We keep losing joinery shops and school workshops because we have nothing between a small bag extractor and a ducted plant. I want a mobile cyclone dust collector that people wheel to whichever machines are running, with its own filter so that the air goes back into the room. Plan on 2,000 a year and about €700 to build. It has to take three of the usual 100 mm hoses, or one 8 inch hose on a 203 mm spigot. I'd like 20 m/s in all three small hoses at once, because chips settle below that. Power is a 400 V three-phase, five-pole 16 A socket.

It gets pushed along 900 mm aisles and over 10 degree door ramps, and it parks under a 2.4 m ceiling in 1.5 m of wall. Keep it under 140 kg empty. It should hold at least 150 litres of chips, up to 50 kg, and one person must be able to empty it without tools and without lifting the load. They also have to clean the filter every day by hand, without opening it. Many of these shops have no compressed air.

The rooms are full of wood dust, so the electrics need IP54 and static has to drain away. Nobody may be able to reach the fan while the chip container is out (ISO 13857), and the controls follow IEC 60204-1. People should be able to start it from the machine they're standing at, and it should switch itself off if they forget it.

---

## What three hoses and a low ceiling ask for

Three 100 mm hoses at 20 m/s need 3 × 0.00785 m² × 20 m/s = 0.47 m³/s, or 1,700 m³/h. I allow 1,700 Pa of suction. That is at most 0.47 × 1,700 = 800 W of air power, so a 2.2 kW motor suffices down to an overall efficiency of 36%, to be confirmed by its current.

The same suction holds the chip drum's lid down. Over the whole mouth, hose opening included, that is at most 1,700 Pa × π × 0.307² = 500 N. With about 50 N of lid, each of two lifting points sees up to 280 N if somebody opens the drum before the suction has gone. With every port shut the wheel pulls harder: levers and cone have to be worked out for that suction.

## Where the filter goes, and what turns the wheel

| Choice | Taken | Alternative | Why it loses |
|---|---|---|---|
| Filter place | beside the cyclone | on top | The fan plate's top is at 1,848 mm. Under 2,400 mm, 552 mm remains for a 1,005 mm cartridge and the motor |
| Fan drive | wheel on a 2,800 rpm motor shaft | 1,400 rpm motor | The same tip speed needs a 760 mm wheel, in a 500 mm housing |
| Emptying | lift the lid 32 mm, roll the drum out | raise the drum to a fixed lid | 50 kg of chips plus the drum, against 50 N of lid |
| Filter cleaning | paddles on a hand crank | air pulses | No compressed air |

From the floor up come drum, lid, hose, cone, barrel and motor. Air enters the barrel along its wall, under a divider. Chips fall through the cone. The air rises through a central tube to the fan, so the wheel sees mostly fine dust, not chips.

## The wheel and the hand that might reach it

The 380 mm wheel runs at π × 0.38 × 2,800/60 = 55.7 m/s. 1.2 × 55.7² is 3,720 Pa, and I count on just under half of that as suction. Torque is 2,200 W / 293 rad/s = 7.5 N·m, carried by an 8 mm key on the 24 mm shaft.

The shroud's neck runs round the tapered inlet with 4 to 5 mm of radial play. Two dowels locate the motor plate, and they enter before the neck reaches the taper.

A grille of 40 mm squares sits in the central tube, 387 mm below the wheel's lowest edge. For people of 14 and over, ISO 13857 asks for 200 mm with that opening. The guard is therefore fixed and needs no switch on the lid.

## Opening a drum that suction holds shut

Two toggle levers lift the lid. Each has a 16 mm crank, so the rod rises 2 × 16 × cos 5° = 32 mm, and it stops 5° past each dead centre. At mid-grip, 115 mm from the pivot, 280 N on the rod costs at most 280 × 17.3/115 = 42 N before friction; the slant of the 40 mm links lengthens the 16 mm arm a little. Rubber mounts let the lid tilt, so one person can work one lever after the other.

With chips kept below the window, at 700 mm, the lined drum holds π × 0.302² × 0.623 m = 178 litres, less 1.5 for the crowned floor.

## A frame the drum rolls through

The base is a U, open towards the drum's exit. Its width is 620 of drum + 2 × 6 of play + 2 × 70 of rail = 772 mm. The rails run back under the filter, which keeps the tall machine from tipping back on a level floor; ramps need a steadier base. A V plate stops the drum and centres it. On an uneven floor three of the four 60 kg castors carry 180 kg against the 140 kg limit.

## Shaking the pleats by hand

The cartridge has 4.2 m² of polyester. Two opposite paddles reach 4 mm into the pleats. The crank swings 160° each way before it meets the duct's flange, so between them the paddles pass every pleat. Dust drops into a bag below.

## Current and static

The motor draws about 5 A. The contactor drops out when power fails. A board with radio receiver and timer starts the machine and stops it after the set hours. The stop button has a yellow background, as IEC 60204-1 asks.

The lid and drum have their own earth leads, because hose and castors can't be relied on to conduct. The drum's lead stays on while the drum rolls 750 mm out.

## What 2,000 a year pays for

The cost aim rules out deep-drawing tools for housing, drum and lid. They are rolled from laser-cut sheet or spun on a former. Small repeated pieces earn a blanking die.

| Pieces | Material | Process and what it asks |
|---|---|---|
| Rails, cross members, legs, brace | S235 tube | sawn, bent, welded; vents for coating |
| Barrel, cone, ducts, collars | DC01, 1 to 1.5 mm | laser, rolled, seam-welded; openings cut flat where possible |
| Drum shell | DC01, 0.8 mm | rolled, beaded, curled |
| Lid, drum floor, filter cap, shroud | DC01, 1.2 to 2 mm | spun; rounded corners |
| Cartridge end and foot rings | DC01, 1 mm | pressed in one shared die |
| Motor plate | S235, 6 mm | laser, then bored and reamed for motor and dowels |
| Links, blades, paddle arms | S235 | blanked |
| Lever handles | S355, 5 mm | laser, bent |
| Lift rods, spacers | 11SMnPb30 | turned |
| Liner cage | galvanised DX51D | strips blanked, hoops rolled |
| Hose adaptor; switch box | ABS; ABS V0 | injection moulded; draft |
| Side caps; upper crank bearing | PP; acetal | injection moulded |
| Window; paddles | PC; PP | cut from sheet |
| Grips; port caps | TPE; EPDM | moulded |
| Flat seals | foam, felt | die-cut |

Bought parts include the motor, castors, pleated element, hose and bags with their clamps, bronze bush, switchgear, glands, cable and fasteners.

## Order of assembly

1. Weld and coat the frame, housing, cone, lid and drum. Bolt castors and stands to the base.
2. Hang the housing between the stands. Fit the central tube and centre its mouth from the dowel holes.
3. Build the motor, plate and balanced wheel aside, then lower them onto the gasket.
4. Clamp on the cone, then bolt on the finished filter.
5. Fit the hose adaptor, switch box and cables.
6. Bring in drum and lid. Fit hose, levers and earth leads.

## Check against the brief

| Target | Verdict |
|---|---|
| 900 mm aisle | Met: 819 mm with castors swung outward, 2 × (351 + 27 + 31.5) |
| 2.4 m ceiling | Met: 2,152 mm |
| 1.5 m of wall | Met: about 1,345 mm, from crank grip to port cap |
| 140 kg empty | To be tested: specified at 110 kg, but my piece-by-piece estimate is nearer 123 kg |
| 10° ramp | Missed with the drum in place: at the crest the floor rises by up to 393 × 492/885 × tan 10° = 39 mm between the base castors, under the drum's own castors. That is more than the lid lifts, so the drum has to cross by itself until the levers lift the lid further and a catch holds the drum in the base, forward of its stop: at the ramp's foot its rim leans back by about 39/492 × 750 = 59 mm, and the filter is 45 mm behind it. Lift and catch have to be worked out for the longer base. The machine without it is to be tested: with the centre of gravity at an estimated 1.4 m it tips sideways at atan(324/1,400) = 13°, and forwards perhaps sooner. That leaves too little for a push: the base needs ballast and a wider, longer stance, to be worked out within the 17 kg and 81 mm that weight limit and aisle leave, less what brakes and catch take and some play in the aisle |
| Hose sizes | Met: three 100 mm ports, and a 203 mm spigot under the adaptor |
| 20 m/s in three hoses | To be tested: I estimate 1,750 to 1,900 m³/h before hose losses, so long hoses may fall short. The longest that keeps 20 m/s with a dusty filter has to be found, or the wheel widened |
| 150 litres | Met: 177 litres |
| 50 kg of chips | To be tested over thresholds; the drum's castors are rated for 160 kg together |
| Emptying without tools or lifting | Missed in part: levers, castors and a wing nut bring the drum out without tools or lifting, but then somebody has to lift out the full liner bag or tip the drum. A tilting cradle, hinged at the floor beside the drum and turned by a self-locking hand gear, must lay it down so that the bag can be pulled out; that pull has to be tried, and the cradle costs money and space |
| Daily hand cleaning | Met without opening or air; its effect is to be tested |
| Air back into the room | Not shown: the polyester has no dust class. An element of class M, for wood dust, must be specified and the returned air measured |
| 16 A socket | Met: about 5 A running |
| IP54 | To be tested |
| Fan out of reach | Met from the age of 14: 387 mm against 200 mm. Missed for younger pupils, for whom the standard asks 900 mm: the grille needs 20 mm squares, for which 120 mm is enough, and the air they cost has to be measured, also after a load of long shavings |
| Static drained | Missed in part: the main metal parts are earthed, with continuity to be tested, but the dust bag is plain polyethylene and the hose over the lid plain PVC, which insulate their clamps and the hose's wire, and the ABS adaptor insulates the wires of the machines' hoses. Bag, lid hose, pleats and paddles must be antistatic, the clamps and the lid hose's wire earthed, and the adaptor conductive and earthed |
| IEC 60204-1 | To be tested on the wired machine; the board must stay off when power returns or the stop is released |
| Remote start, self-stop | To be tested; the handset is still to be chosen |
| €700 | Not costed: parts and hours have to be added up before release; direct drive, rolled and spun sheet and the shared die serve it |

These weak spots stay open:

- One 8 inch hose would see only about 16 m/s. For 20 m/s it takes 0.65 m³/s, and so a wider wheel and more filter as well as a motor of at least 3 kW: does the buyer want that?
- The central tube ends 23 mm above the bottom of the inlet bore, so some dust may bypass the cyclone. It must reach below the bore.
- At 0.47/4.2 = 0.11 m/s the filter works hard. Its clogging has to be measured, and pleat area added if the air falls short.
- The fan coasts after a stop, guarded only by the grille, and the castors have no brakes. The two base castors under the filter must get them, since a locked one in front could bar the drum's way; their pedals count towards the 819 mm.
- Whoever wheels the drum away must put its earth lead back. An earthed spring on the drum stop must therefore touch a bare band round the drum whenever it is home.

The model that follows has none of these changes yet. The steadier base, brakes, higher lid lift, drum catch, finer grille, longer central tube, class M filter element, antistatic and earthed parts, drum contact and tilting cradle must be in it before release.

design.py (build123d, millimetres) builds the pieces and their assembly, and ends with product, the parts list, where each made piece names the folder of its shop programs. Part 1 of 5:

FILE: design.py
"""Mobile two-stage cyclone dust collector, 2.2 kW. The cyclone's axis is z; the filter hangs at -x and the drum rolls out toward +x."""

import math

from build123d import *


# Base
BASE_W, BASE_X0, BASE_X1 = 772, -735, 270
RAIL_W, RAIL_H, TUBE_WALL, TUBE_CORNER = 70, 30, 1.5, 3
RAIL_L, RAIL_Y = BASE_X1 - BASE_X0, (BASE_W - RAIL_W) / 2
CROSS_W = 50
VENT_D = 4
CROSS_XS = (BASE_X0 + CROSS_W / 2, -353)
CASTOR_H, CASTOR_WHEEL, CASTOR_TREAD, CASTOR_TRAIL, CASTOR_RACE, CASTOR_HEAD_H = 80, 63, 25, 27, 48, 12
CASTOR_PLATE, CASTOR_HOLES = (94, 70, 2.5), (76, 52)  # top plate
CASTOR_INSET, FORK_RIB = 60, 1.5
CASTOR_XS = (BASE_X0 + CASTOR_INSET, BASE_X1 - CASTOR_INSET)
INSERT_HEAD, INSERT_SINK = 0.6, 12.2  # a rivet nut's head stands off a round leg, but lies in a countersink of the rail
RAIL_Z = CASTOR_H + RAIL_H / 2
CRADLE_W, CRADLE_T, CRADLE_SPLAY = 250, 3, 20  # stops the drum under its lid

# Stands
FOOT_X, FOOT_L, FOOT_W, FOOT_T, FOOT_PITCH = -235, 790, 40, 5, 376
FOOT_Z = RAIL_Z + RAIL_H / 2
FOOT_BOLT_XS = [FOOT_X + k * FOOT_PITCH for k in (-1, 0, 1)]
LEG_D, LEG_X, LEG_BEND, KNEE_X, KNEE_Z = 32, 103, 56, -514, 728
LEG_Z = FOOT_Z + FOOT_T
LEG_TOP = 1580
HEAD_PLATE, HEAD_PLATE_ZS = (220, 70, 4), (1330, 1520)  # two on each stand tie its legs, and hold the housing against sway
HANGER_W, HANGER_H, HANGER_T, HANGER_PITCH = 160, 70, 3, 120
HANGER_HOLES = [(s * HANGER_PITCH / 2, 0) for s in (-1, 1)]
HANGER_Y = RAIL_Y - LEG_D / 2 - HEAD_PLATE[2]
SIDE_CAP_W, SIDE_CAP_H, SIDE_CAP_T, CAP_SCREW_DOWN = 37.2, 20, 2, 10
CAP_SCREW_HOLE, CAP_SCREW_PILOT = 4, 2.8  # for tapping screws 3.5
BRACE_X, BRACE_A, BRACE_L = -332, 20, 718
PAD, PAD_PITCH = (82, 25, 3), 62
PAD_Z = KNEE_Z + LEG_D / 2 + INSERT_HEAD

# Housing
BARREL_R, BARREL_Z, BARREL_TOP = 250, 1273, 1837
SHEET, THIN = 1.5, 1  # gauges
LIP_R = 261
LIP_ROOT, SPUN_CORNER, SADDLE_GAP = 6, 3, 0.3
NEST_PLAY = 0.5  # a side, where rolled and spun pieces go into each other
FOAM, FOAM_SET = 3, 2  # foam seals, free and squeezed
GASKET_WASHER = (16, 9, FOAM_SET)  # DIN 1441; one lies in each hole of a bolted gasket, so that the bolt clamps steel
WASHER_GRIP = 0.5  # holes in foam and felt are so much smaller than their washers
TOP_RING_BORE, TOP_RING_T, PLATE_T, PLATE_CIRCLE, PLATE_BOLTS = 420, 3, 6, 450, 12  # on this plate the motor rocks at about 75 Hz, well above its speed
PLATE_Z = BARREL_TOP + TOP_RING_T + FOAM_SET
PLATE_BREAK, PLATE_BREAK_ARC = 0.4, 60  # the upper rim is broken over this arc, where the motor's cable crosses it
DOWEL_D, DOWEL_L, DOWEL_SEAT = 8, 24, 7.98  # two pins, pressed into the motor plate, enter the top ring before the impeller's neck reaches the taper
DOWEL_HOLE, DOWEL_SLOT = 8.3, 10  # in the top ring, one round and one radial, with room for the powder coat
DOWEL_PLACES = [(s * PLATE_CIRCLE / 2, 0) for s in (1, -1)]
EYE_Y = 195
DIVIDER_TOP, DIVIDER_T = 1544, SHEET
DIVIDER_PIPS, DIVIDER_PIP_R = 3, 5  # centre it in the barrel, which gives between them
VORTEX_D, VORTEX_Z, VORTEX_TOP, VORTEX_MOUTH = 252, 1343, 1750, 206
VORTEX_FLANGE, VORTEX_BORE, VORTEX_CIRCLE, VORTEX_HOLE = 304, 248, 280, 9  # the holes are wide, to centre the taper in the impeller's eye
GUARD_MESH, GUARD_WEB, GUARD_CELLS, GUARD_RIM, GUARD_T, GUARD_UP = 40, 2.5, 6, 4, 2, 10  # ISO 13857 allows squares of 40 from 200 off the impeller
INLET_D, INLET_Y, INLET_Z, INLET_END = 203, 145, 1420, 350  # spigot for 8 inch hose
DUCT_H, DUCT_W, DUCT_Z, DUCT_X = 250, 100, 1671, -297  # oval outlet, and the middle of its joint
FLANGE_RIM, FLANGE_T, FLANGE_BOLT_OUT, FLANGE_SIDE_PITCH = 28, 3, 16, 116
FLANGE_HOLES = [(0, s * (DUCT_H / 2 + FLANGE_BOLT_OUT)) for s in (1, -1)] + [(u * (DUCT_W / 2 + FLANGE_BOLT_OUT), v * FLANGE_SIDE_PITCH / 2) for u in (-1, 1) for v in (1, -1)]

# Inlet adaptor
ADAPTOR_X, SLEEVE_L = 285, 76
ADAPTOR_T, ADAPTOR_PLAY, ADAPTOR_SCREW_IN, INLET_TAPE, INLET_TAPE_W = 2.5, 2, 32, 2, 25
TONGUE_H, TONGUE_T = 2.5, 1.4
ADAPTOR_R = INLET_D / 2 + ADAPTOR_PLAY + ADAPTOR_T
PORT_D, PORT_T, PORT_L, PORT_ROOT, PORT_SPLAY, PORT_ROLL = 100, 2, 244, 200, 30, 167  # spigots for 4 inch hose
PORT_CAP_H, PORT_CAP_T = 22, 3
PORT_CAP_BORE = PORT_D - 1.5  # stretched onto its port
DRAFT, ROOT_R = 1, 0.7  # draft and inside fillets of mouldings

# Motor and impeller
MOTOR_Z, MOTOR_TURN = PLATE_Z + PLATE_T, -45
MOTOR_R, MOTOR_CORE_R, MOTOR_FINS, COWL_Z, MOTOR_H = 99, 88, 32, 221, 304
MOTOR_FLANGE, MOTOR_SPIGOT, MOTOR_SPIGOT_H, MOTOR_CIRCLE, MOTOR_TAPPED = 140, 95, 3, 115, 14  # IEC 90 B14
SHAFT_D, SHAFT_L, SHAFT_TAPPED = 24, 50, 16  # IEC 90 shaft end
PARALLEL_KEY_B, PARALLEL_KEY_H, PARALLEL_KEY_L, PARALLEL_KEY_CHAMFER, KEYSEAT_DEPTH, KEYWAY_DEPTH = 8, 7, 40, 0.3, 4, 3.3  # DIN 6885 A
TERMINAL_W, TERMINAL_H, TERMINAL_OUT, TERMINAL_Z, MOTOR_PAD_Z = 84, 108, 142, 147, 125
RATING_ARC, RATING_H, RATING_T, RATING_UP, COWL_SCREW_UP, TERMINAL_SCREW_IN = 46, 50, 0.5, 10, 8, 8
TERMINAL_R, TERMINAL_LID_H = MOTOR_R - 5, 14
TERMINAL_WALL, TERMINAL_POST, TERMINAL_TAPPED, TERMINAL_GASKET_T = 3, 10, 12, 1
TERMINAL_DEEP = TERMINAL_OUT - TERMINAL_R - TERMINAL_LID_H - TERMINAL_GASKET_T
TERMINAL_HOLES = (TERMINAL_W - 2 * TERMINAL_SCREW_IN, TERMINAL_H - 2 * TERMINAL_SCREW_IN)
MOTOR_ENTRY, ENTRY_BOSS_D, ENTRY_BOSS_L = (-30, 17), 26, 8  # tapped M20 x 1.5 in the terminal box's far side: up, and out from its back
STUD_BOARD, STUD_BOARD_Y, STUD_GRID, TERMINAL_STUD_L = (50, 32, 12), 20, (18, 15), 12  # DIN 46294 terminal board, six studs M4
MOTOR_EARTH_AT = (-31, 6, 15)  # top of the boss for the earth screw
FAN_D, BLADES, BLADE_TIP_H, BLADE_EYE_H, SHROUD_KNEE, SHROUD_CORNER = 380, 8, 40, 70, 110, 10
FAN_EYE, EYE_OVERLAP = 216, 8  # the shroud's neck runs round the taper with 5 of play at the mouth, and 4 at its own edge
HUB_D, HUB_L, HUB_COLLAR, HUB_COLLAR_H, BACKPLATE_DOWN, BACKPLATE_T, BLADE_T, SHROUD_T = 45, SHAFT_L + 1, 60, 6, 22, 3, 2, 1.5
FAN_WASHER_T = 5
FAN_Z = MOTOR_Z - BACKPLATE_DOWN
VORTEX_H = VORTEX_TOP - DIVIDER_TOP - SHEET
VORTEX_LINE = [(VORTEX_D / 2 - THIN, 0), (VORTEX_MOUTH / 2 - THIN, VORTEX_H)]  # inside of the taper under the impeller's eye

# Cone, ring clamp and hose
COLLAR_R, CONE_Z, CONE_KNEE_Z = 150, 960, 1003
CONE_TOP, NECK_R = BARREL_Z - FOAM_SET, COLLAR_R - SHEET
CONE_FLARE = math.atan2(BARREL_R - COLLAR_R, CONE_TOP - CONE_KNEE_Z)
CONE_LINE = [(NECK_R, 0), (BARREL_R - SHEET, CONE_TOP - CONE_KNEE_Z), (LIP_R, CONE_TOP - CONE_KNEE_Z)]  # its inside
NECK_H = CONE_KNEE_Z - CONE_Z - SHEET * math.sin(CONE_FLARE)
RING_T, RING_DEEP, RING_FLARE, RING_TURN = 1.5, 10, 12, 10  # flare and place of the screw in degrees
RING_CORNER = 1.5
RING_R, RING_Z = LIP_R + 2.5, BARREL_Z - FOAM_SET / 2
LUG_D, LUG_L, LUG_GAP = 16, 14, 16
CLAMP_SPACER_D = 14  # the lugs close on this tube as the foam reaches its set, so that the band bears under 500 N however tight the screw
RING_GAP = 2 * math.degrees(math.asin(LUG_GAP / 2 / (RING_R + RING_T)))
HOSE_Z, HOSE_PITCH, HOSE_FOLDS, HOSE_RIB, HOSE_T = 875, 16, 8, 5, 0.8
HOSE_R = COLLAR_R + FOAM_SET
HOSE_CLAMP_ZS = (HOSE_Z + 1.5 * HOSE_PITCH, HOSE_Z + 6.5 * HOSE_PITCH)
TAPE_W, HOSE_TAPE_W = 20, 25

# Drum and lid
DRUM_R, DRUM_H, DRUM_Z, DRUM_T, CURL_R = 310, 806, 60, 0.8, 2.9
DRUM_TOP = DRUM_Z + DRUM_H
BEAD_ZS, BEAD_H, BEAD_W = (335, 612), 5, 22
MOUTH_IN, MOUTH_H, MOUTH_SLOPE_H = 5, 7, 8  # the mouth is necked in, so that the lid's skirt clears its curl
MOUTH_R = DRUM_R - DRUM_T - MOUTH_IN
FLOOR_T, FLOOR_CORNER, BOSS_D, BOSS_H = 2, 4, 20, 13
CASTOR_PAD_ARC, CASTOR_PAD_T, CASTOR_PAD_CORNER = 30, 5, 8  # ties a castor's nut to floor and rim, which bear about 100 MPa as a full drum is towed over a cord
FLOOR_LEAD = 1  # its tapered rim enters the shell with this play, and is pressed home
FLOOR_CROWN = [(0, 14), (80, 14), (275, 0)]  # stiffens the floor against chips and suction
SMALL_H, SMALL_WHEEL, SMALL_TREAD, SMALL_TRAIL, SMALL_RACE, SMALL_HEAD_H, STEM_L = 57, 42, 18, 26, 34, 4, 15  # drum castors
SMALL_CIRCLE_R, SMALL_TURN = 292, 15
FLOOR_Z, FLOOR_R = SMALL_H + BOSS_H + CASTOR_PAD_T, DRUM_R - DRUM_T - FLOOR_T
FLOOR_LINE = [*FLOOR_CROWN, (FLOOR_R - FLOOR_LEAD, 0), (FLOOR_R, DRUM_Z - FLOOR_Z)]  # its underside
WINDOW_TURN, WINDOW_Z, WINDOW_W, WINDOW_H, WINDOW_CORNER = -15, 760, 68, 120, 8
PANE_T, PANE_H, PANE_ARC, RIVET_ARC, RIVET_PITCH = 1.5, 164, 20, 8, 48
RIVET_HOLE = 3.4  # for blind rivets 3.2, with room for the powder coat
WINDOW_RIVETS = [(a * RIVET_ARC, k * RIVET_PITCH) for a in (-1, 0, 1) for k in (-1.5, -0.5, 0.5, 1.5) if a or abs(k) > 1]
PULL_TURN, PULL_Z, PULL_W, PULL_OUT, PULL_D, PULL_BEND = 35, 812, 110, 343, 10, 15
PULL_PAD_ARC, PULL_PAD_H, PULL_PAD_T = 28, 50, 2  # spreads the handle's load on the thin shell
PULL_R = DRUM_R + PULL_PAD_T
STUD_TURN, STUD_Z = 60, 640  # the drum's earthing point, where the upper bead stiffens the shell
STUD_D, STUD_L, STUD_FLANGE, STUD_FLANGE_T = 5, 16, 6.5, 1  # ISO 13918 PT, stainless and left bare
STUD_MELT, STUD_NUT_H = 0.1, 4.7  # it sinks into the shell as it is welded, and a nut on it is the lug's seat
LINER_R, FILM = 302, 0.3  # polyethylene film
LINER_VENTS, LINER_VENT_D, LINER_VENT_DOWN = 4, 12, 25  # let the suction behind the liner, so that it hangs slack
HOOP_R, HOOP_W, HOOP_PITCH, STRIPS, STRIP_W, STRIP_T, STRIP_END, LONG_STRIP_L = 298, 25, 295, 8, 20, 1.2, 10, 775  # liner cage
STRIP_TURNS = [SMALL_TURN + 360 * k / STRIPS for k in range(STRIPS)]
HOOP_ZS = [FLOOR_Z + FLOOR_T + FILM + HOOP_W / 2 + k * HOOP_PITCH for k in range(3)]
LID_Z, LID_R, LID_DISH_R, LID_RISE, LID_SKIRT = DRUM_TOP + 5, 316, 276, 8, 22
LID_TOP = LID_Z + SHEET
LID_FLARE, LID_FLARE_H = 2.5, 5  # leads the skirt over the drum's curl
LID_LINE = [(COLLAR_R - 3, 0), (LID_DISH_R, 0), (LID_DISH_R + 10, LID_RISE), (LID_R, LID_RISE),
            (LID_R, LID_RISE - LID_SKIRT + LID_FLARE_H), (LID_R + LID_FLARE, LID_RISE - LID_SKIRT)]  # its underside
LID_COLLAR_H = 40
LID_GASKET = (17, 16, 2)  # wide, high, wall: squeezed 3 when shut, and 7 on the low side while one lever is up

# Lid levers, about their pivots
LEVER_Y, PIVOT_Z, THROW, LINK_L, OVER_CENTRE = 250, 1082, 16, 40, 5
LEVER_SWING = 180 + 2 * OVER_CENTRE
HANDLE_ANGLE, HANDLE_L, HANDLE_W, HANDLE_T, GRIP_AT, GRIP_WALL = -50, 95, 15, 5, 35, 3  # length and grip count from the handle's bend
HANDLE_KNEE, HANDLE_SPLAY, HANDLE_BEND = 38, 20, 10  # bent outward, so that the grip passes cone, plate and legs with 37 or more for the fingers
PIN_D, PIN_HOLE, SPACER_D, LEVER_T, LINK_W, LINK_ELBOW = 5, 5.2, 9, 3, 15, (24, -15)
LINK_THROAT, BARB_H, BARB_L, BARB_PITCH, BARBS = 6, 0.6, 4, 10, 3
WING_IN, WING_BACK, WING_TOP, WING_FOOT, WING_OUT, WING_EAR = 2.7, 28, 20, -52, 30, 9
WING_BOLT_Y, WING_BOLT_ZS, WING_CORNER, LEVER_PLATE_T = 20, (8, -40), 4, 4
LEVER_PLATE_FOOT, LEVER_PLATE_TOP, LEVER_PLATE_THROAT = WING_FOOT - 3, 90, 8
GUSSET_R, GUSSET_ARC, GUSSET_TOE, GUSSET_T = 232, 84, 9, 3  # the lid's weight and suction, 280 N a rod, stress the cone to 60 MPa
BOND_AT, BOND_DOWN = (200, -32), 25  # tapped M5 in lever plate and lid seat, for the leads that earth lid and drum
WING_BEND = 2 * LEVER_T - WING_BACK  # where its flat ends
ROD_D, ROD_HEAD, ROD_PLAIN, ROD_L = 12, 8, 72, 119
ROD_PLAY, ROD_THREAD, ROD_CHAMFER = 0.1, 10, 1
SPACER_L, LINK_PLAY = 3.7, 0.8  # the link rivets are set to leave this end play, so that the thickest plated stock still turns
LINK_IN = HANDLE_T / 2 + SPACER_L + LINK_PLAY / 2
GUIDE_D, GUIDE_Z, GUIDE_L = 18, 987, 26
SEAT_W, SEAT_B, SEAT_T, SEAT_TOP = 76, 30, 5, 936
MOUNT_D, MOUNT_NECK, MOUNT_T = 23, 17, 3  # the lid hangs in rubber, so that either lever works alone
SEAT_SLEEVE_D, SEAT_SLEEVE_T, SEAT_SLEEVE_L, SEAT_WASHER = 12, 0.8, 10, (20, 10.5, 2)  # the rod's nuts lock against sleeve and washers
LONG_NUT_H = 30
CRANK_PIN = (-THROW * math.sin(math.radians(OVER_CENTRE)), -THROW * math.cos(math.radians(OVER_CENTRE)))
LINK_LEAN = math.degrees(math.asin(-CRANK_PIN[0] / LINK_L))
EYE_Z = PIVOT_Z + CRANK_PIN[1] - LINK_L * math.cos(math.radians(LINK_LEAN))
LID_LIFT, LID_DIP = -2 * CRANK_PIN[1], 0.1  # the lid dips as the links pass dead centre

# Filter
FILTER_X, FILTER_R, FILTER_L, END_RING_H = -540, 185, 975, 15
HEAD_R = FILTER_R + NEST_PLAY + THIN
PACK_Z, PACK_L = 517, FILTER_L + 2 * END_RING_H
PLEATS, PLEAT_R, PLEAT_DEPTH, MEDIA_T = 92, 182, 25, 0.6
MESH_R, MESH_PITCH, MESH_WIRE = 183.5, 6.35, 0.5  # over the selvedges; 1/4 in welded mesh
MESH_BAND = 9  # selvedges and seam of the mesh
MESH_TONGUE_H = 2.5  # clear of the resin, two tongues spring against each ring's bare wall, and earth the mesh and the filter's foot
TROUGH_R, TROUGH_LIP = PLEAT_R - PLEAT_DEPTH - 2, 12
POTTING_H, POTTING_BED = 9, 2  # depth of the resin, and how much of it lies under the pleats
END_RING_LINE = [(TROUGH_R - 10, END_RING_H), (TROUGH_R, END_RING_H), (TROUGH_R, 0), (FILTER_R - THIN, 0), (FILTER_R - THIN, END_RING_H)]  # its inside
HEAD_Z, HEAD_TOP, CAP_SKIRT, CAP_HOLE = 1514, 1824, 24, 18
CAP_T = 1.2
HEAD_H = HEAD_TOP - HEAD_Z - SPUN_CORNER + math.sqrt(NEST_PLAY * (2 * SPUN_CORNER - NEST_PLAY))  # the shell's edge seats in the cap's corner
CAP_LINE = [(CAP_HOLE / 2, 0), (HEAD_R + NEST_PLAY, 0), (HEAD_R + NEST_PLAY, -CAP_SKIRT)]  # its inside
SPIGOT_R, SPIGOT_Z, SPIGOT_H = FILTER_R - 4, PACK_Z + PACK_L + THIN, 23  # the cartridge's collar, whose weld nuts centre it in the head
SPIGOT_SCREW_UP, SPIGOT_TURNS = 7, range(60, 360, 90)
SPIGOT_SEAL_W, SPIGOT_SEAL_H, SPIGOT_SEAL_UP = 9, 6.5, 17.5  # squeezed to 4.5, under the duct's mouth
BAG_COLLAR_Z, BAND_Z, BAND_W, BAND_T, BAND_TURN = 474, 493, 18, 0.8, 200
BAG_COLLAR_R, BAG_COLLAR_H = FILTER_R - NEST_PLAY + THIN, 44  # the foot ring's round corner seats in its edge
BAG_R = BAG_COLLAR_R + FOAM_SET
BAG_TOP, BAG_SEAM_Z = 505, 116
BAG_ROWS = [(BAG_COLLAR_Z - 4, BAG_R, BAG_R), (420, 180, 178), (340, 178, 158), (260, 180, 118), (190, 183, 70), (BAG_SEAM_Z + 2, 186, 6)]  # height, half length, half depth

# Filter cleaner
CRANK_Z, CRANK_R, CRANK_D, CRANK_BEND, CRANK_DROP, CRANK_TURN = 1843, 265, 25, 65, 399, 10
CRANK_GRIP_L, CRANK_GRIP_T = 82, 3
CRANK_BOSS_OUT, CRANK_BOSS_IN = 15, 20
CRANK_SPIGOT_D, CRANK_SPIGOT_L = CRANK_D - 2 * TUBE_WALL - 0.2, 10
CRANK_GRIP_BORE = CRANK_D - 0.8
FLANGE_EDGE = Vector(DUCT_X + FOAM_SET / 2 + FLANGE_T - FILTER_X, DUCT_W / 2 + FLANGE_RIM)  # from the filter's axis
CRANK_OFF_EDGE = math.acos((CRANK_R**2 + FLANGE_EDGE.length**2 - (CRANK_D / 2)**2) / (2 * CRANK_R * FLANGE_EDGE.length))
CRANK_SWING = 180 - math.degrees(math.atan2(FLANGE_EDGE.Y, FLANGE_EDGE.X) + CRANK_OFF_EDGE)  # each way, until the tube meets the duct's flange; the grip is then 39 from the barrel
CRANK_RANGE = [-CRANK_SWING - CRANK_TURN, CRANK_SWING - CRANK_TURN]
SPINDLE_D = 16
JOURNAL_D, JOURNAL_PLAY, SPINDLE_THREAD_L, SPINDLE_HOLE_L = 12, 0.06, 14, 18
SQUARE, SQUARE_PLAY, SQUARE_PILOT = 12, 0.1, 12.5  # the crank drives the shaft by a square
SET_SCREW_L, DOG_D, DOG_L, DOG_HOLE = 17, 4, 3, 4.2  # ISO 4028 M6 x 20: its dog point enters the square, and keeps the crank on
SPINDLE_POINT, BEARING_LEAD = 3, 1.5  # lead the shaft into the top bearing as a cartridge is lifted in
BEARING_D, BEARING_T, BEARING_WALL, BEARING_CIRCLE, SEAL_T = 70, 7, 2.5, 48, 2
SEAL_WASHER = (12, 6.4, 1.6)  # ISO 7089; one lies in each hole of the felt, which is squeezed to its thickness
BEARING_Z = HEAD_TOP - SEAL_WASHER[2] - BEARING_T
SUPPORT, SUPPORT_TOP, TAB_T, TAB_IN, TAB_HOLES = (36, 360, 8), 500, 2.5, 156, (18, 338)
BUSH_D, BUSH_L, BUSH_FLANGE, BUSH_FLANGE_T = 18, 12, 24, 3  # ISO 2795
JOURNAL_L = BUSH_L + 0.5  # leaves the shaft its end play
SPINDLE_Z = SUPPORT_TOP + BUSH_FLANGE_T - JOURNAL_L
SPINDLE_L = CRANK_Z + CRANK_D / 2 - SPINDLE_Z
ARM_L, ARM_W, ARM_T, ARM_HOLES, ARM_PITCH = 114, 30, 5, (84, 103), 560
PADDLE_IN, PADDLE_BITE, PADDLE_L, PADDLE_T, PADDLE_CORNER = 74, 4, 900, 0.8, 5  # two opposite paddles reach every pleat within the crank's swing
PADDLE_LEAD = (15, 40)  # its tapered ends lead it into the cartridge
PADDLE_HOLES = [(x, v * ARM_PITCH / 2) for x in ARM_HOLES for v in (-1, 1)]
BACKING_OUT, BACKING_H, BACKING_T = 118, 24, 1.2

# Switch box: x to the right, y up and z outward from the middle of its back
BOX_TURN, BOX_R, BOX_Z = -40, 260, 1602
BOX_W, BOX_H, BOX_DEEP, COVER_DEEP, BOX_T, BOX_CORNER = 152, 222, 44, 46, 2.5, 6
BOX_FRONT = BOX_DEEP + COVER_DEEP
BOX_LIP_H, BOX_LIP_T, RIB_T, RIB_H = 1.7, 1.2, 1.5, 18
BOX_SEAL_D, BOX_GROOVE_H, COVER_RIM, COVER_RIM_H = 2, 3, 1.6, 5  # the box's lip squeezes a sponge cord in the cover's groove by a third
BACK_SEAL, BACK_GROOVE = (16, 1.5), (19.8, 15.8, 1.15)  # O-rings round the holes in the back: bore and cord; outside, inside and depth
COVER_WASHER = (7, 3.6, 0.8)
STOP_AT, START_AT, KEY_AT = (39, -48), (40, 10), (-18, -61)
BEZEL_D, STOP_RING_D, STOP_RING_H = 29.5, 46, 5
BUTTON_TURN = 90  # the buttons' blocks lie along the rail, 18 clear of the overload relay's terminals, and their wires leave sideways
BUTTON_HOLE, KEY_HOLE, GLAND_HOLE = 22.4, 12.2, 20.4  # IEC 60947-5-1 holes for 22 mm devices; M12 switch; M20 glands
BUTTON_NOTCH = (3.2, 24.2)  # IEC 60947-5-1 key notch: wide, and across the hole
BOX_BRACKET, BOX_HOLES, COVER_HOLES = (110, 150, 2.5), (76, 124), (122, 192)
BOARD, BOARD_CORNER, BOARD_AT, BOARD_HOLES, BOARD_UP = (104, 80, 1.6), 2, (-17, -40), (96, 72), 11  # radio receiver and timer; it leaves the wires a way under the rail and along the glands
BOARD_PADS = {"line": (10, 30), "return": (-31, 30), "start": (22, -22)}  # pin 1 of its push-in terminals J1, J2 and J3
BOARD_RESTS = [(-18, 29), (2, 20), (15, -30), (30, -36)]  # pins under its terminals
GLAND_YS, GLAND_UP, GLAND_H, GLAND_THREAD_L = (-6, -42), 21, 24, 9  # for the motor's cable and the cord
DIN_L, DIN_H, DIN_Y = 130, 7.5, BOX_HOLES[1] / 2  # EN 60715 rail 35 x 7.5
CONTACTOR, OVERLOAD, TWIN_TERMINAL, FUSE_TERMINAL, END_STOP = (45, 58, 73), (45, 58, 68), (5.2, 57, 42), (8, 58, 52), (6, 44, 27)  # wide, high, deep
CONTACTOR_X, POLE_PITCH = -34, 14
OVERLOAD_X = CONTACTOR_X + (CONTACTOR[0] + OVERLOAD[0]) / 2
END_STOP_XS = (CONTACTOR_X - (CONTACTOR[0] + END_STOP[0]) / 2, OVERLOAD_X + (OVERLOAD[0] + END_STOP[0]) / 2)  # the fuse's wire passes over the second
FUSE_X = END_STOP_XS[1] + (END_STOP[0] + FUSE_TERMINAL[0]) / 2
NEUTRAL_X, *EARTH_XS = (FUSE_X + FUSE_TERMINAL[0] / 2 + (k + 0.5) * TWIN_TERMINAL[0] for k in range(3))
POLE_XS, CONTROL_XS = (-POLE_PITCH, 0, POLE_PITCH), (-POLE_PITCH / 2, POLE_PITCH / 2)
FUNNEL_W, FUNNEL_DEEP = 4.4, 3  # a wire's way into a screw clamp; the poles of contactor and overload relay take two side by side
EARTH_AT, EARTH_LUG_T, EARTH_WASHER = (-11, 20), 0.8, (9.2, 5.1, 1.2)
LUG_RINGS, TERMINAL_WASHER = {4: (8, 4.3), 5: (12.4, 5.3)}, (7.6, 4.1, 0.9)  # outside and bore of a ring lug, by thread; DIN 127 B M4
LUG_MOUTH, STRAIGHT_LUG_MOUTH = (7.4, 0, 13), (18, 0, 1.5)  # where the lead leaves a bent earth lug, and a straight one
BOX_BRACKET_HOLES = [*[(u * BOX_HOLES[0] / 2, v * BOX_HOLES[1] / 2) for v in (-1, 1) for u in (-1, 1)], EARTH_AT]
BUTTON_DEEP, KEY_DEEP = 14, 22  # a panel device's thread, and the whole key switch, behind the cover's face
KEY_TAG_T, KEY_TAG_L, KEY_TAG_TAB = 0.5, 14, (4.8, 10)  # the key switch's metal body is earthed by a tag under its nut, with a DIN 46244 tab
KEY_TAB, KEY_TAB_PITCH = (2.8, 0.5, 7), 6  # DIN 46244
BLOCK_W, BLOCK_L, BLOCK_DEEP, CARRIER_T = 10, 38, 46, 6  # a button's contact or lamp block, and how far it reaches behind the cover's face
BLOCK_ENTRY, BLOCK_SCREW_PITCH = 38, 26  # its terminals

# Wiring
CABLE_D, CORD_D, LEAD_D = 10, 12, 3.7  # H07RN-F 4G1.5 to the motor, H07RN-F 5G1.5 from the plug, earth leads of 2.5 mm2
SHEATH_IN, GLAND_BITE, GLAND_SEAL_L = 12, 0.4, 8  # a cable's cores part so far inside its gland, whose tightened seal is so much narrower than the sheath
CLIP_LEG, CLIP_W, CLIP_T, CLIP_GAP, CLIP_BEND, CLIP_HOLE = 8, 10, 1.2, 0.2, 1, 4.4  # the leg counts from the cable's skin to the screw
CABLE_Z, CORD_Z, CABLE_TURN = 1606, 1570, 60  # both go round the barrel above inlet and hanger, and the motor's cable climbs at this turn
FIRST_CLIP_TURN, CABLE_CLIP_ARC, CORD_CLIP_ARC = 5, 30, 55  # the first clips stand within 150 of the glands
CABLE_CLIPS = [*[(FIRST_CLIP_TURN + k * CABLE_CLIP_ARC, CABLE_Z + CABLE_D / 2 + CLIP_LEG, -90) for k in range(2)], (CABLE_TURN - 3, 1740, 0)]  # turn, height and roll at the screw
CORD_CLIPS = [(FIRST_CLIP_TURN + k * CORD_CLIP_ARC, CORD_Z + CORD_D / 2 + CLIP_LEG, -90) for k in range(3)]
CLIPS = CABLE_CLIPS + CORD_CLIPS
PLATE_CLIP_R = 165  # holds the motor's cable in its bow over the plate's rim
CORD_TIE_TURN, CORD_TIE_TOP, CORD_TIE_PITCH = 135, 1390, 270  # three ties on the rear cranked leg, outside the way of lid and drum
COIL_AT, COIL_RS, COIL_ARC = (-70, 620), (130, 250), 630  # the rest of the cord lies on the floor behind the machine
PLUG_AT = (-250, RAIL_Y, 32)
LEAD_TIE_Z = 860  # the drum's earth lead hangs from the rear straight leg
TIE_MOUNT, TIE_MOUNT_FLOOR, TIE_SLOT = (8, 13, 6), 2, (3.2, 1.4)  # along the wires, across, high; for ties 2.5 wide
BOX_TIES = [(18, 24), (0, 8), (30, -99), (12, -88)]  # control wires, the cord's phases, stop loom, start loom; all run along x
COVER_TIES = [(4, -96), (-8, -26)]  # stop loom, start loom
BOSS_RS, BOSS_PILOT = (3.1, 2.9), 2.3  # root and top of the bosses under board and tie mounts, for tapping screws 2.9
COVER_BOSS_Z = COVER_DEEP - BOARD_UP

# Metric fasteners, by thread
PITCH = {3: 0.5, 4: 0.7, 5: 0.8, 6: 1, 8: 1.25, 10: 1.5}
CLEAR = {3: 3.4, 4: 4.5, 5: 5.5, 6: 6.6, 8: 9, 10: 11}
FLATS = {3: 5.5, 4: 7, 5: 8, 6: 10, 8: 13, 10: 16}
NUT_H = {3: 2.4, 4: 3.2, 5: 4.7, 6: 5.2, 8: 6.8}
WELD_NUT_H, WELD_NUT_FLATS = {5: 4, 6: 5, 8: 6.5}, {5: 10, 6: 11, 8: 14}  # DIN 929
WELD_HOLE, WELD_COLLAR_H, WELD_COLLAR_PLAY = {5: 7, 6: 8, 8: 10.5}, {5: 0.7, 6: 0.75, 8: 0.9}, 0.1  # DIN 929: the sheet's hole, and the collar that centres the nut in it
INSERT_D, INSERT_L = {6: 9, 8: 11}, {6: 14.5, 8: 17}
CHAMFER = 0.5  # on turned ends
SHEET_PILOT = 3.3  # for tapping screws 4.2
TIGHT = 0.08  # a plug's ribs are so much larger than their tube, and about 1 larger when free
BUSH_TIGHT = 0.04  # s7 in H7

UP = (Align.CENTER, Align.CENTER, Align.MIN)
DOWN = (Align.CENTER, Align.CENTER, Align.MAX)


def slope(degrees):
    return math.tan(math.radians(degrees))


def leg_of(hypotenuse, other):
    return math.sqrt(hypotenuse**2 - other**2)


def on_wall(r, turn, z):
    """A place on an upright cylinder: z outward, y up, x anticlockwise along the wall."""
    return Rot(0, 0, turn) * Plane(origin=(r, 0, z), x_dir=(0, 1, 0), z_dir=(1, 0, 0)).location


def half_section(*points):
    """A closed outline of (r, z) points, to revolve."""
    with BuildSketch(Plane.XZ) as section:
        Polygon(*points, align=None)
    return section.sketch


def sheet_section(points, t, r):
    """Sheet t thick on the right of a line through (x, z) points, whose corners have the radius r."""
    with BuildSketch(Plane.XZ) as section:
        with BuildLine():
            FilletPolyline(*points, radius=r)
            offset(amount=t, side=Side.RIGHT)
        make_face()
    return section.sketch


def ring(outside, bore, h):
    with BuildPart() as part:
        with BuildSketch():
            Circle(outside / 2)
            Circle(bore / 2, mode=Mode.SUBTRACT)
        extrude(amount=h)
    return part.part


def cone_wall(low, high, t):
    """A rolled cone between two (r, z) points of its inside; its edges are square to the sheet."""
    low, high = Vector(low), Vector(high)
    out = t * (high - low).normalized().rotate(Axis.Z, -90)
    with BuildPart() as wall:
        revolve(half_section(low, low + out, high + out, high), axis=Axis.Z)
    return wall.part


def box_tube(plane, w, h):
    with BuildSketch(plane) as section:
        RectangleRounded(w, h, TUBE_CORNER)
        RectangleRounded(w - 2 * TUBE_WALL, h - 2 * TUBE_WALL, TUBE_CORNER - TUBE_WALL, mode=Mode.SUBTRACT)
    return section.sketch


def channel(w, deep, t):
    """A U bent with an inside radius of t: the outside of its web lies on z = 0, its legs point down."""
    return sheet_section([(-w / 2, -deep), (-w / 2, 0), (w / 2, 0), (w / 2, -deep)], t, 2 * t)


def oval(plane, grow=0.0):
    """The outlet duct's outside, grown all round."""
    with BuildSketch(plane) as outline:
        SlotOverall(DUCT_H + 2 * grow, DUCT_W + 2 * grow, rotation=90)
    return outline.sketch


# ---------------------------------------------------------------- base and stands


def rail_holes():
    """On a rail's top and underside, z outward."""
    under = [Pos(x, 0, -RAIL_H / 2) * hole * Rot(180, 0, 0) for x in CASTOR_XS for hole in corners(*CASTOR_HOLES)]
    return [*[Pos(x, 0, RAIL_H / 2) for x in FOOT_BOLT_XS], *under]


def make_rail():
    with BuildPart() as rail:
        extrude(box_tube(Plane.YZ.offset(BASE_X0), RAIL_W, RAIL_H), amount=RAIL_L)
        with Locations(*rail_holes()):
            CounterSinkHole(INSERT_D[8] / 2, INSERT_SINK / 2, 2 * TUBE_WALL, 90)  # M8 rivet nuts lie flush, so that foot bars and castors bear on the tube
    return rail.part


def make_cross_member():
    with BuildPart() as member:
        extrude(box_tube(Plane.XZ, CROSS_W, RAIL_H), amount=RAIL_Y - RAIL_W / 2, both=True)
        Cylinder(VENT_D / 2, RAIL_H, align=DOWN, mode=Mode.SUBTRACT)  # vent for welding and coating
    return member.part


def make_drum_stop():
    """A V under the inner cross member: it meets the drum where the floor backs the shell, and centres it on z."""
    back, half = CROSS_XS[1], CRADLE_W / 2
    throat = -DRUM_R / math.cos(math.radians(CRADLE_SPLAY))
    horn = throat + half * slope(CRADLE_SPLAY)
    with BuildPart() as stop:
        with BuildSketch() as outline:
            Polygon((back, half), (back, -half), (horn, -half), (throat, 0), (horn, half), align=None)
            fillet(outline.vertices(), 2 * CRADLE_T)
        extrude(amount=CRADLE_T)
    return stop.part


def make_foot_bar():
    with BuildPart() as bar:
        Box(FOOT_L, FOOT_W, FOOT_T, align=UP)
        with GridLocations(FOOT_PITCH, 0, 3, 1):
            Hole(CLEAR[8] / 2)
    return bar.part


def make_straight_leg():
    with BuildPart() as leg:
        add(ring(LEG_D, LEG_D - 2 * TUBE_WALL, LEG_TOP - LEG_Z), rotation=(0, 0, 180))
        with Locations(on_wall(LEG_D / 2, 0, LEG_TOP - LEG_Z - CAP_SCREW_DOWN)):
            Hole(CAP_SCREW_PILOT / 2, 2 * TUBE_WALL)  # for the side cap's screw
    return leg.part


def make_cranked_leg():
    reach, knee = -LEG_X - KNEE_X, KNEE_Z - LEG_Z
    with BuildPart() as leg:
        with BuildLine(Plane.XZ):
            FilletPolyline((0, 0), (0, knee), (reach, knee), (reach, LEG_TOP - LEG_Z), radius=LEG_BEND)
        with BuildSketch():
            Circle(LEG_D / 2)
            Circle(LEG_D / 2 - TUBE_WALL, mode=Mode.SUBTRACT)
        sweep()
        with Locations((BRACE_X - KNEE_X, 0, knee)), GridLocations(PAD_PITCH, 0, 2, 1):
            Cylinder(INSERT_D[6] / 2, LEG_D, align=UP, mode=Mode.SUBTRACT)  # for M6 rivet nuts
        with Locations(Pos(reach, 0, 0) * on_wall(LEG_D / 2, 180, LEG_TOP - LEG_Z - CAP_SCREW_DOWN)):
            Hole(CAP_SCREW_PILOT / 2, 2 * TUBE_WALL)  # for the side cap's screw
    return leg.part


def make_head_plate():
    with BuildPart() as plate:
        with BuildSketch():
            RectangleRounded(*HEAD_PLATE[:2], 5)
            with Locations(*HANGER_HOLES):
                Circle(CLEAR[8] / 2, mode=Mode.SUBTRACT)
        extrude(amount=HEAD_PLATE[2])
    return plate.part


def side_cap_form():
    """A tray over both legs of a stand; their ends lie on z = 0."""
    with BuildPart() as cap:
        with BuildSketch(Plane.XY.offset(SIDE_CAP_T - SIDE_CAP_H)):
            SlotCenterToCenter(2 * LEG_X, SIDE_CAP_W)
        extrude(amount=SIDE_CAP_H, taper=DRAFT / 2)
        fillet(cap.edges().group_by(Axis.Z)[-1], SIDE_CAP_T + 0.5)
        with BuildSketch(Plane.XY.offset(SIDE_CAP_T - SIDE_CAP_H)):
            SlotCenterToCenter(2 * LEG_X, SIDE_CAP_W - 2 * SIDE_CAP_T)
        extrude(amount=SIDE_CAP_H - SIDE_CAP_T, taper=DRAFT / 2, mode=Mode.SUBTRACT)
        fillet(cap.edges(Select.LAST).group_by(Axis.Z)[-1], 0.5)
    return cap.part


def side_cap_holes():
    """On the two ends of a cap's skirt, z outward."""
    out = LEG_X + SIDE_CAP_W / 2 - (SIDE_CAP_H - SIDE_CAP_T - CAP_SCREW_DOWN) * slope(DRAFT / 2)
    return [on_wall(out, turn, -CAP_SCREW_DOWN) for turn in (0, 180)]


def make_side_cap():
    with BuildPart() as cap:
        add(side_cap_form())
        with Locations(*side_cap_holes()):
            Hole(CAP_SCREW_HOLE / 2, 2 * SIDE_CAP_T)
    return cap.part


def make_brace():
    with BuildPart() as brace:
        extrude(box_tube(Plane.XZ, BRACE_A, BRACE_A), amount=BRACE_L / 2, both=True)
    return brace.part


def make_brace_pad():
    with BuildPart() as pad:
        with BuildSketch():
            RectangleRounded(*PAD[:2], 3)
            with GridLocations(PAD_PITCH, 0, 2, 1):
                Circle(CLEAR[6] / 2, mode=Mode.SUBTRACT)
        extrude(amount=PAD[2])
    return pad.part


# ---------------------------------------------------------------- housing


def make_barrel():
    """Rolled, seam-welded and flanged; the lip's underside lies on z = 0. The inlet's opening is cut in the flat, square to the sheet."""
    root, inside = LIP_ROOT, BARREL_R - SHEET
    skin = Face.extrude(Edge.make_circle(BARREL_R, Plane.XY.offset(root)), (0, 0, BARREL_TOP - BARREL_Z - root))
    mouth = Solid.make_cylinder(INLET_D / 2 - SHEET, INLET_END, Plane.YZ.shift_origin((0, INLET_Y, INLET_Z - BARREL_Z)))
    with BuildPart() as barrel:
        add(Solid.thicken(skin.cut(mouth).face(), SHEET))
        revolve(sheet_section([(LIP_R, 0), (inside, 0), (inside, root)], SHEET, SPUN_CORNER), axis=Axis.Z)
        extrude(oval(Plane.YZ.shift_origin((0, 0, DUCT_Z - BARREL_Z)), -SHEET), amount=DUCT_X, mode=Mode.SUBTRACT)
        with Locations(*[on_wall(BARREL_R, turn, z - BARREL_Z) for turn, z, _ in CLIPS]):
            Hole(SHEET_PILOT / 2, 2 * SHEET)  # for the cable clips
    return barrel.part

def make_inlet():
    """A rolled stub along x, saddled onto the barrel at a tangent."""
    skin = Face.extrude(Edge.make_circle(INLET_D / 2 - SHEET, Plane.YZ.rotated((180, 0, 0))), (INLET_END, 0, 0))
    saddle = Solid.make_cylinder(BARREL_R + SADDLE_GAP, 2 * INLET_D, Plane(origin=(0, -INLET_Y, -INLET_D)))
    with BuildPart() as inlet:
        add(Solid.thicken(skin.cut(saddle).face(), -SHEET))
        with BuildSketch(Plane.XZ), Locations((ADAPTOR_X + ADAPTOR_SCREW_IN, 0)):
            Circle(WELD_HOLE[5] / 2)  # for the nut of the adaptor's screw
        extrude(amount=-INLET_D, mode=Mode.SUBTRACT)
    return inlet.part


def duct(reach, shell_r):
    """An oval stub from an upright shell about z to x = reach."""
    with BuildPart() as stub:
        extrude(oval(Plane.YZ), amount=reach)
        extrude(oval(Plane.YZ, -SHEET), amount=reach, mode=Mode.SUBTRACT)
        Cylinder(shell_r, 2 * DUCT_H, rotation=(0, 0, 180), mode=Mode.SUBTRACT)
    return stub.part


def make_outlet_duct():
    return duct(-DUCT_X - FOAM_SET / 2 - FLANGE_T, BARREL_R)


def make_filter_duct():
    return duct(DUCT_X - FILTER_X - FOAM_SET / 2 - FLANGE_T, HEAD_R)


def oval_flange(t, hole_d):
    with BuildPart() as flange:
        extrude(oval(Plane.XY, FLANGE_RIM), amount=t)
        extrude(oval(Plane.XY, -SHEET), amount=t, mode=Mode.SUBTRACT)
        with Locations(*FLANGE_HOLES):
            Hole(hole_d / 2)
    return flange.part


def make_duct_flange():
    return oval_flange(FLANGE_T, CLEAR[8])


def make_duct_gasket():
    return oval_flange(FOAM, GASKET_WASHER[0] - WASHER_GRIP)


def bolted_ring(outside, t, hole_d):
    with BuildPart() as part:
        add(ring(outside, TOP_RING_BORE, t))
        with PolarLocations(PLATE_CIRCLE / 2, PLATE_BOLTS, 180 / PLATE_BOLTS):
            Hole(hole_d / 2)
    return part.part


def make_top_ring():
    with BuildPart() as top:
        add(bolted_ring(2 * BARREL_R, TOP_RING_T, WELD_HOLE[8]))
        with BuildSketch():
            with Locations(DOWEL_PLACES[0]):
                Circle(DOWEL_HOLE / 2)
            with Locations(DOWEL_PLACES[1]):
                SlotOverall(DOWEL_SLOT, DOWEL_HOLE)
        extrude(amount=TOP_RING_T, mode=Mode.SUBTRACT)
    return top.part


def make_plate_gasket():
    with BuildPart() as gasket:
        add(bolted_ring(2 * PLATE_CIRCLE - TOP_RING_BORE, FOAM, GASKET_WASHER[0] - WASHER_GRIP))
        with Locations(*DOWEL_PLACES):
            Hole(DOWEL_SLOT / 2)
    return gasket.part


def make_divider():
    bore = BARREL_R - SHEET
    with BuildPart() as divider:
        add(ring(2 * (bore - NEST_PLAY), VORTEX_D + 4, DIVIDER_T))
        with PolarLocations(bore - DIVIDER_PIP_R, DIVIDER_PIPS):
            Cylinder(DIVIDER_PIP_R, DIVIDER_T, align=UP)
        with PolarLocations(VORTEX_CIRCLE / 2, 4, 45):
            Hole(WELD_HOLE[6] / 2)
    return divider.part


def barrel_bracket(w, h, t, out, holes, hole_d):
    """A U whose legs stand on the barrel, with its face at the radius out."""
    with BuildPart() as bracket:
        extrude(channel(w, out - leg_of(BARREL_R, w / 2 - t), t), amount=h / 2, both=True)
        with Locations(*holes):
            Hole(hole_d / 2)
    return bracket.part


def make_hanger():
    return barrel_bracket(HANGER_W, HANGER_H, HANGER_T, HANGER_Y, HANGER_HOLES, WELD_HOLE[8])


def make_box_bracket():
    return barrel_bracket(*BOX_BRACKET, BOX_R, BOX_BRACKET_HOLES, WELD_HOLE[5])


def make_vortex_taper():
    return cone_wall(*VORTEX_LINE, THIN)


def make_vortex_flange():
    with BuildPart() as flange:
        add(ring(VORTEX_FLANGE, VORTEX_BORE, SHEET))
        with PolarLocations(VORTEX_CIRCLE / 2, 4, 45):
            Hole(VORTEX_HOLE / 2)
    return flange.part


def make_vortex_tube():
    return ring(VORTEX_D, VORTEX_D - 2 * THIN, DIVIDER_TOP - VORTEX_Z)


def make_impeller_guard():
    """A grille in the vortex tube's mouth: it keeps a hand out when the drum is away, and lets shavings through."""
    r = VORTEX_D / 2 - THIN - 0.1
    with BuildPart() as guard:
        Cylinder(r, GUARD_T, align=UP)
        with BuildSketch():
            with GridLocations(GUARD_MESH + GUARD_WEB, GUARD_MESH + GUARD_WEB, GUARD_CELLS, GUARD_CELLS):
                RectangleRounded(GUARD_MESH, GUARD_MESH, GUARD_T)
            Circle(r - GUARD_RIM, mode=Mode.INTERSECT)
        extrude(amount=GUARD_T, mode=Mode.SUBTRACT)
    return guard.part


def sleeve_section():
    """The tongue inside its far end centres the three branches."""
    rim = ADAPTOR_R - SLEEVE_L * slope(DRAFT)
    bore, tip = rim - ADAPTOR_T, SLEEVE_L + TONGUE_H
    root = bore - ROOT_R
    with BuildSketch(Plane.XZ) as section:
        Polygon((ADAPTOR_R - ADAPTOR_T, 0), (ADAPTOR_R, 0), (rim, SLEEVE_L), (root, SLEEVE_L), (root - 0.2, tip), (root - TONGUE_T, tip),
                (root - TONGUE_T + 0.1, SLEEVE_L), (bore + 0.1, SLEEVE_L - 4), align=None)
        fillet(section.vertices().sort_by_distance((root, SLEEVE_L))[0], ROOT_R)
    return section.sketch


def make_adaptor_sleeve():
    with BuildPart() as sleeve:
        revolve(sleeve_section(), axis=Axis.Z)
        with Locations(on_wall(ADAPTOR_R, 0, ADAPTOR_SCREW_IN)):
            Hole(CLEAR[5] / 2, 2 * ADAPTOR_T)
    return sleeve.part


def branch_mitres():
    return [Plane(Rot(0, -PORT_SPLAY, 0) * on_wall(0, turn, 0)) for turn in (-30, 30)]


def branch_form(inside):
    """A branch's outside, or the room in it: the sleeve's end flows into a port along z. Three of them meet in mitres."""
    mouth, run = Plane.XY.rotated((0, -PORT_SPLAY, 0)), PORT_L - PORT_ROOT
    spigot = PORT_D / 2 + run * slope(DRAFT) - (PORT_T if inside else 0)
    with BuildPart() as form:
        with BuildSketch(mouth.offset(SLEEVE_L)):
            Circle(ADAPTOR_R - SLEEVE_L * slope(DRAFT) - (ADAPTOR_T if inside else 0))
        with BuildSketch(Plane.XY.offset(PORT_ROOT)):
            Circle(spigot)
        loft(ruled=True)
        with Locations((0, 0, PORT_ROOT)):
            Cone(spigot, spigot - run * slope(DRAFT), run, align=UP)
        for mitre in branch_mitres():
            split(bisect_by=mitre)
    return form.part


def make_adaptor_branch():
    with BuildPart() as branch:
        add(branch_form(inside=False))
        add(branch_form(inside=True), mode=Mode.SUBTRACT)
    return branch.part


def cup(bore, deep, wall):
    """A soft cup, pushed over an end that lies on z = 0."""
    with BuildPart() as part:
        with Locations((0, 0, wall)):
            Cylinder(bore / 2 + wall, deep, align=DOWN)
        fillet(part.edges().group_by(Axis.Z)[-1], wall)
        Cylinder(bore / 2, deep, align=DOWN, mode=Mode.SUBTRACT)
    return part.part


def make_port_cap():
    return cup(PORT_CAP_BORE, PORT_CAP_H, PORT_CAP_T)


# ---------------------------------------------------------------- fan


def plate_clip():
    """The screw of the cable's clip on the motor plate; the cable runs beside it, along a radius."""
    return Rot(0, 0, CABLE_TURN) * Pos(PLATE_CLIP_R, CABLE_D / 2 + CLIP_LEG, PLATE_T) * Rot(0, 0, -90)


def make_motor_plate():
    with BuildPart() as plate:
        add(ring(2 * BARREL_R, MOTOR_SPIGOT, PLATE_T))  # H7 seat for the IEC 90 B14 spigot
        with PolarLocations(PLATE_CIRCLE / 2, PLATE_BOLTS, 180 / PLATE_BOLTS):
            Hole(CLEAR[8] / 2)
        with PolarLocations(MOTOR_CIRCLE / 2, 4, MOTOR_TURN + 45):
            Hole(CLEAR[8] / 2)
        with GridLocations(0, 2 * EYE_Y, 1, 2):
            Hole(WELD_HOLE[8] / 2)
        with Locations(*DOWEL_PLACES):
            Hole(DOWEL_SEAT / 2)  # reamed
        with Locations(plate_clip()):
            Hole(4 / 2)  # tapped M4
    return plate.part


def make_hub():
    """Its top, on z = 0, bears on the motor shaft's shoulder."""
    r, seat = HUB_D / 2, BACKPLATE_T - BACKPLATE_DOWN
    with BuildPart() as hub:
        revolve(half_section((SHAFT_D / 2, 0), (r, 0), (r, seat + HUB_COLLAR_H), (HUB_COLLAR / 2, seat + HUB_COLLAR_H), (HUB_COLLAR / 2, seat), (r, seat), (r, -HUB_L), (SHAFT_D / 2, -HUB_L)), axis=Axis.Z)
        ends = hub.edges().filter_by(GeomType.CIRCLE).group_by(Axis.Z)
        chamfer(ends[0] + ends[-1], 0.5)
        Box(SHAFT_D / 2 + KEYWAY_DEPTH, PARALLEL_KEY_B, HUB_L, align=(Align.MIN, Align.CENTER, Align.MAX), mode=Mode.SUBTRACT)
    return hub.part


def make_backplate():
    return ring(FAN_D, HUB_D + 0.2, BACKPLATE_T)


def shroud_z(r):
    """How far under the backplate the shroud's cone lies at the radius r."""
    return -BLADE_EYE_H + (BLADE_EYE_H - BLADE_TIP_H) * (r - SHROUD_KNEE) / (FAN_D / 2 - SHROUD_KNEE)


def make_impeller_vane():
    root, heel = HUB_D, FAN_EYE / 2 + SHROUD_CORNER - SHROUD_T
    with BuildPart() as blade:
        extrude(half_section((root, 0), (root, -25), (heel, shroud_z(heel)), (FAN_D / 2, -BLADE_TIP_H), (FAN_D / 2, 0)), amount=BLADE_T / 2, both=True)
    return blade.part


def shroud_line():
    eye, rim = FAN_EYE / 2, FAN_D / 2 - 0.5
    return [(eye, VORTEX_TOP - EYE_OVERLAP - FAN_Z), (eye, shroud_z(eye)), (rim, shroud_z(rim))]


def make_shroud():
    with BuildPart() as shroud:
        revolve(sheet_section(shroud_line(), SHROUD_T, SHROUD_CORNER), axis=Axis.Z)
    return shroud.part


def make_impeller_washer():
    return ring(HUB_D, 8.5, FAN_WASHER_T)


# ---------------------------------------------------------------- cone and lid levers


def cone_r(z):
    """The cone's outside radius at the height z."""
    return NECK_R + (z - CONE_KNEE_Z) * math.tan(CONE_FLARE) + SHEET / math.cos(CONE_FLARE)


def make_cone():
    with BuildPart() as cone:
        revolve(sheet_section(CONE_LINE, SHEET, SPUN_CORNER), axis=Axis.Z)
    return cone.part


def make_cone_collar():
    return ring(2 * COLLAR_R, 2 * NECK_R, NECK_H)


def make_cone_gasket():
    return ring(2 * LIP_R - 1, 2 * BARREL_R + 2, FOAM)


def clamp_ring_line():
    """The inside of the V, which touches the lips at their rims."""
    half = lambda r: FOAM_SET / 2 + SHEET + (LIP_R - r) * slope(RING_FLARE)
    mouth = RING_R - RING_DEEP
    return [(mouth, -half(mouth)), (RING_R, -half(RING_R)), (RING_R, half(RING_R)), (mouth, half(mouth))]


def split_hoop(section):
    """Open at +x, between the clamp's lugs."""
    with BuildPart() as hoop:
        revolve(Rot(0, 0, RING_GAP / 2) * section, axis=Axis.Z, revolution_arc=360 - RING_GAP)
    return hoop.part


def make_clamp_ring():
    """A V-band rolled from strip: its flanks wedge the lips of barrel and cone together."""
    return split_hoop(sheet_section(clamp_ring_line(), RING_T, RING_CORNER))


def make_clamp_lug():
    return ring(LUG_D, CLEAR[8], LUG_L)


def make_clamp_spacer():
    return ring(CLAMP_SPACER_D, CLEAR[8], LUG_GAP)


def make_lever_plate():
    """Stands edgewise on the cone, and ends well behind the grip's path: x outward from the cone's axis, y up from the pivot. Its shape is"""
    root = lambda z: (leg_of(cone_r(PIVOT_Z + z), WING_BACK) + 0.1, z)
    out, notch = LEVER_Y + WING_OUT, LEVER_Y - WING_OUT
    with BuildPart() as plate:
        with BuildSketch() as outline:
            Polygon(root(LEVER_PLATE_FOOT), (out, LEVER_PLATE_FOOT), (out, WING_TOP), (notch, WING_TOP), (notch, LEVER_PLATE_TOP), root(LEVER_PLATE_TOP), align=None)
            *_, inner, outer = outline.vertices().group_by(Axis.X)
            throat, tip = inner.sort_by(Axis.Y)
            fillet([*outer, tip], WING_CORNER)
            fillet(outline.vertices().sort_by_distance(throat)[0], LEVER_PLATE_THROAT)
            with Locations(*[(LEVER_Y + s * WING_BOLT_Y, z) for s in (-1, 1) for z in WING_BOLT_ZS]):
                Circle(CLEAR[6] / 2, mode=Mode.SUBTRACT)
            with Locations(BOND_AT):
                Circle(5 / 2, mode=Mode.SUBTRACT)  # tapped M5
        extrude(amount=LEVER_PLATE_T / 2, both=True)
    return plate.part
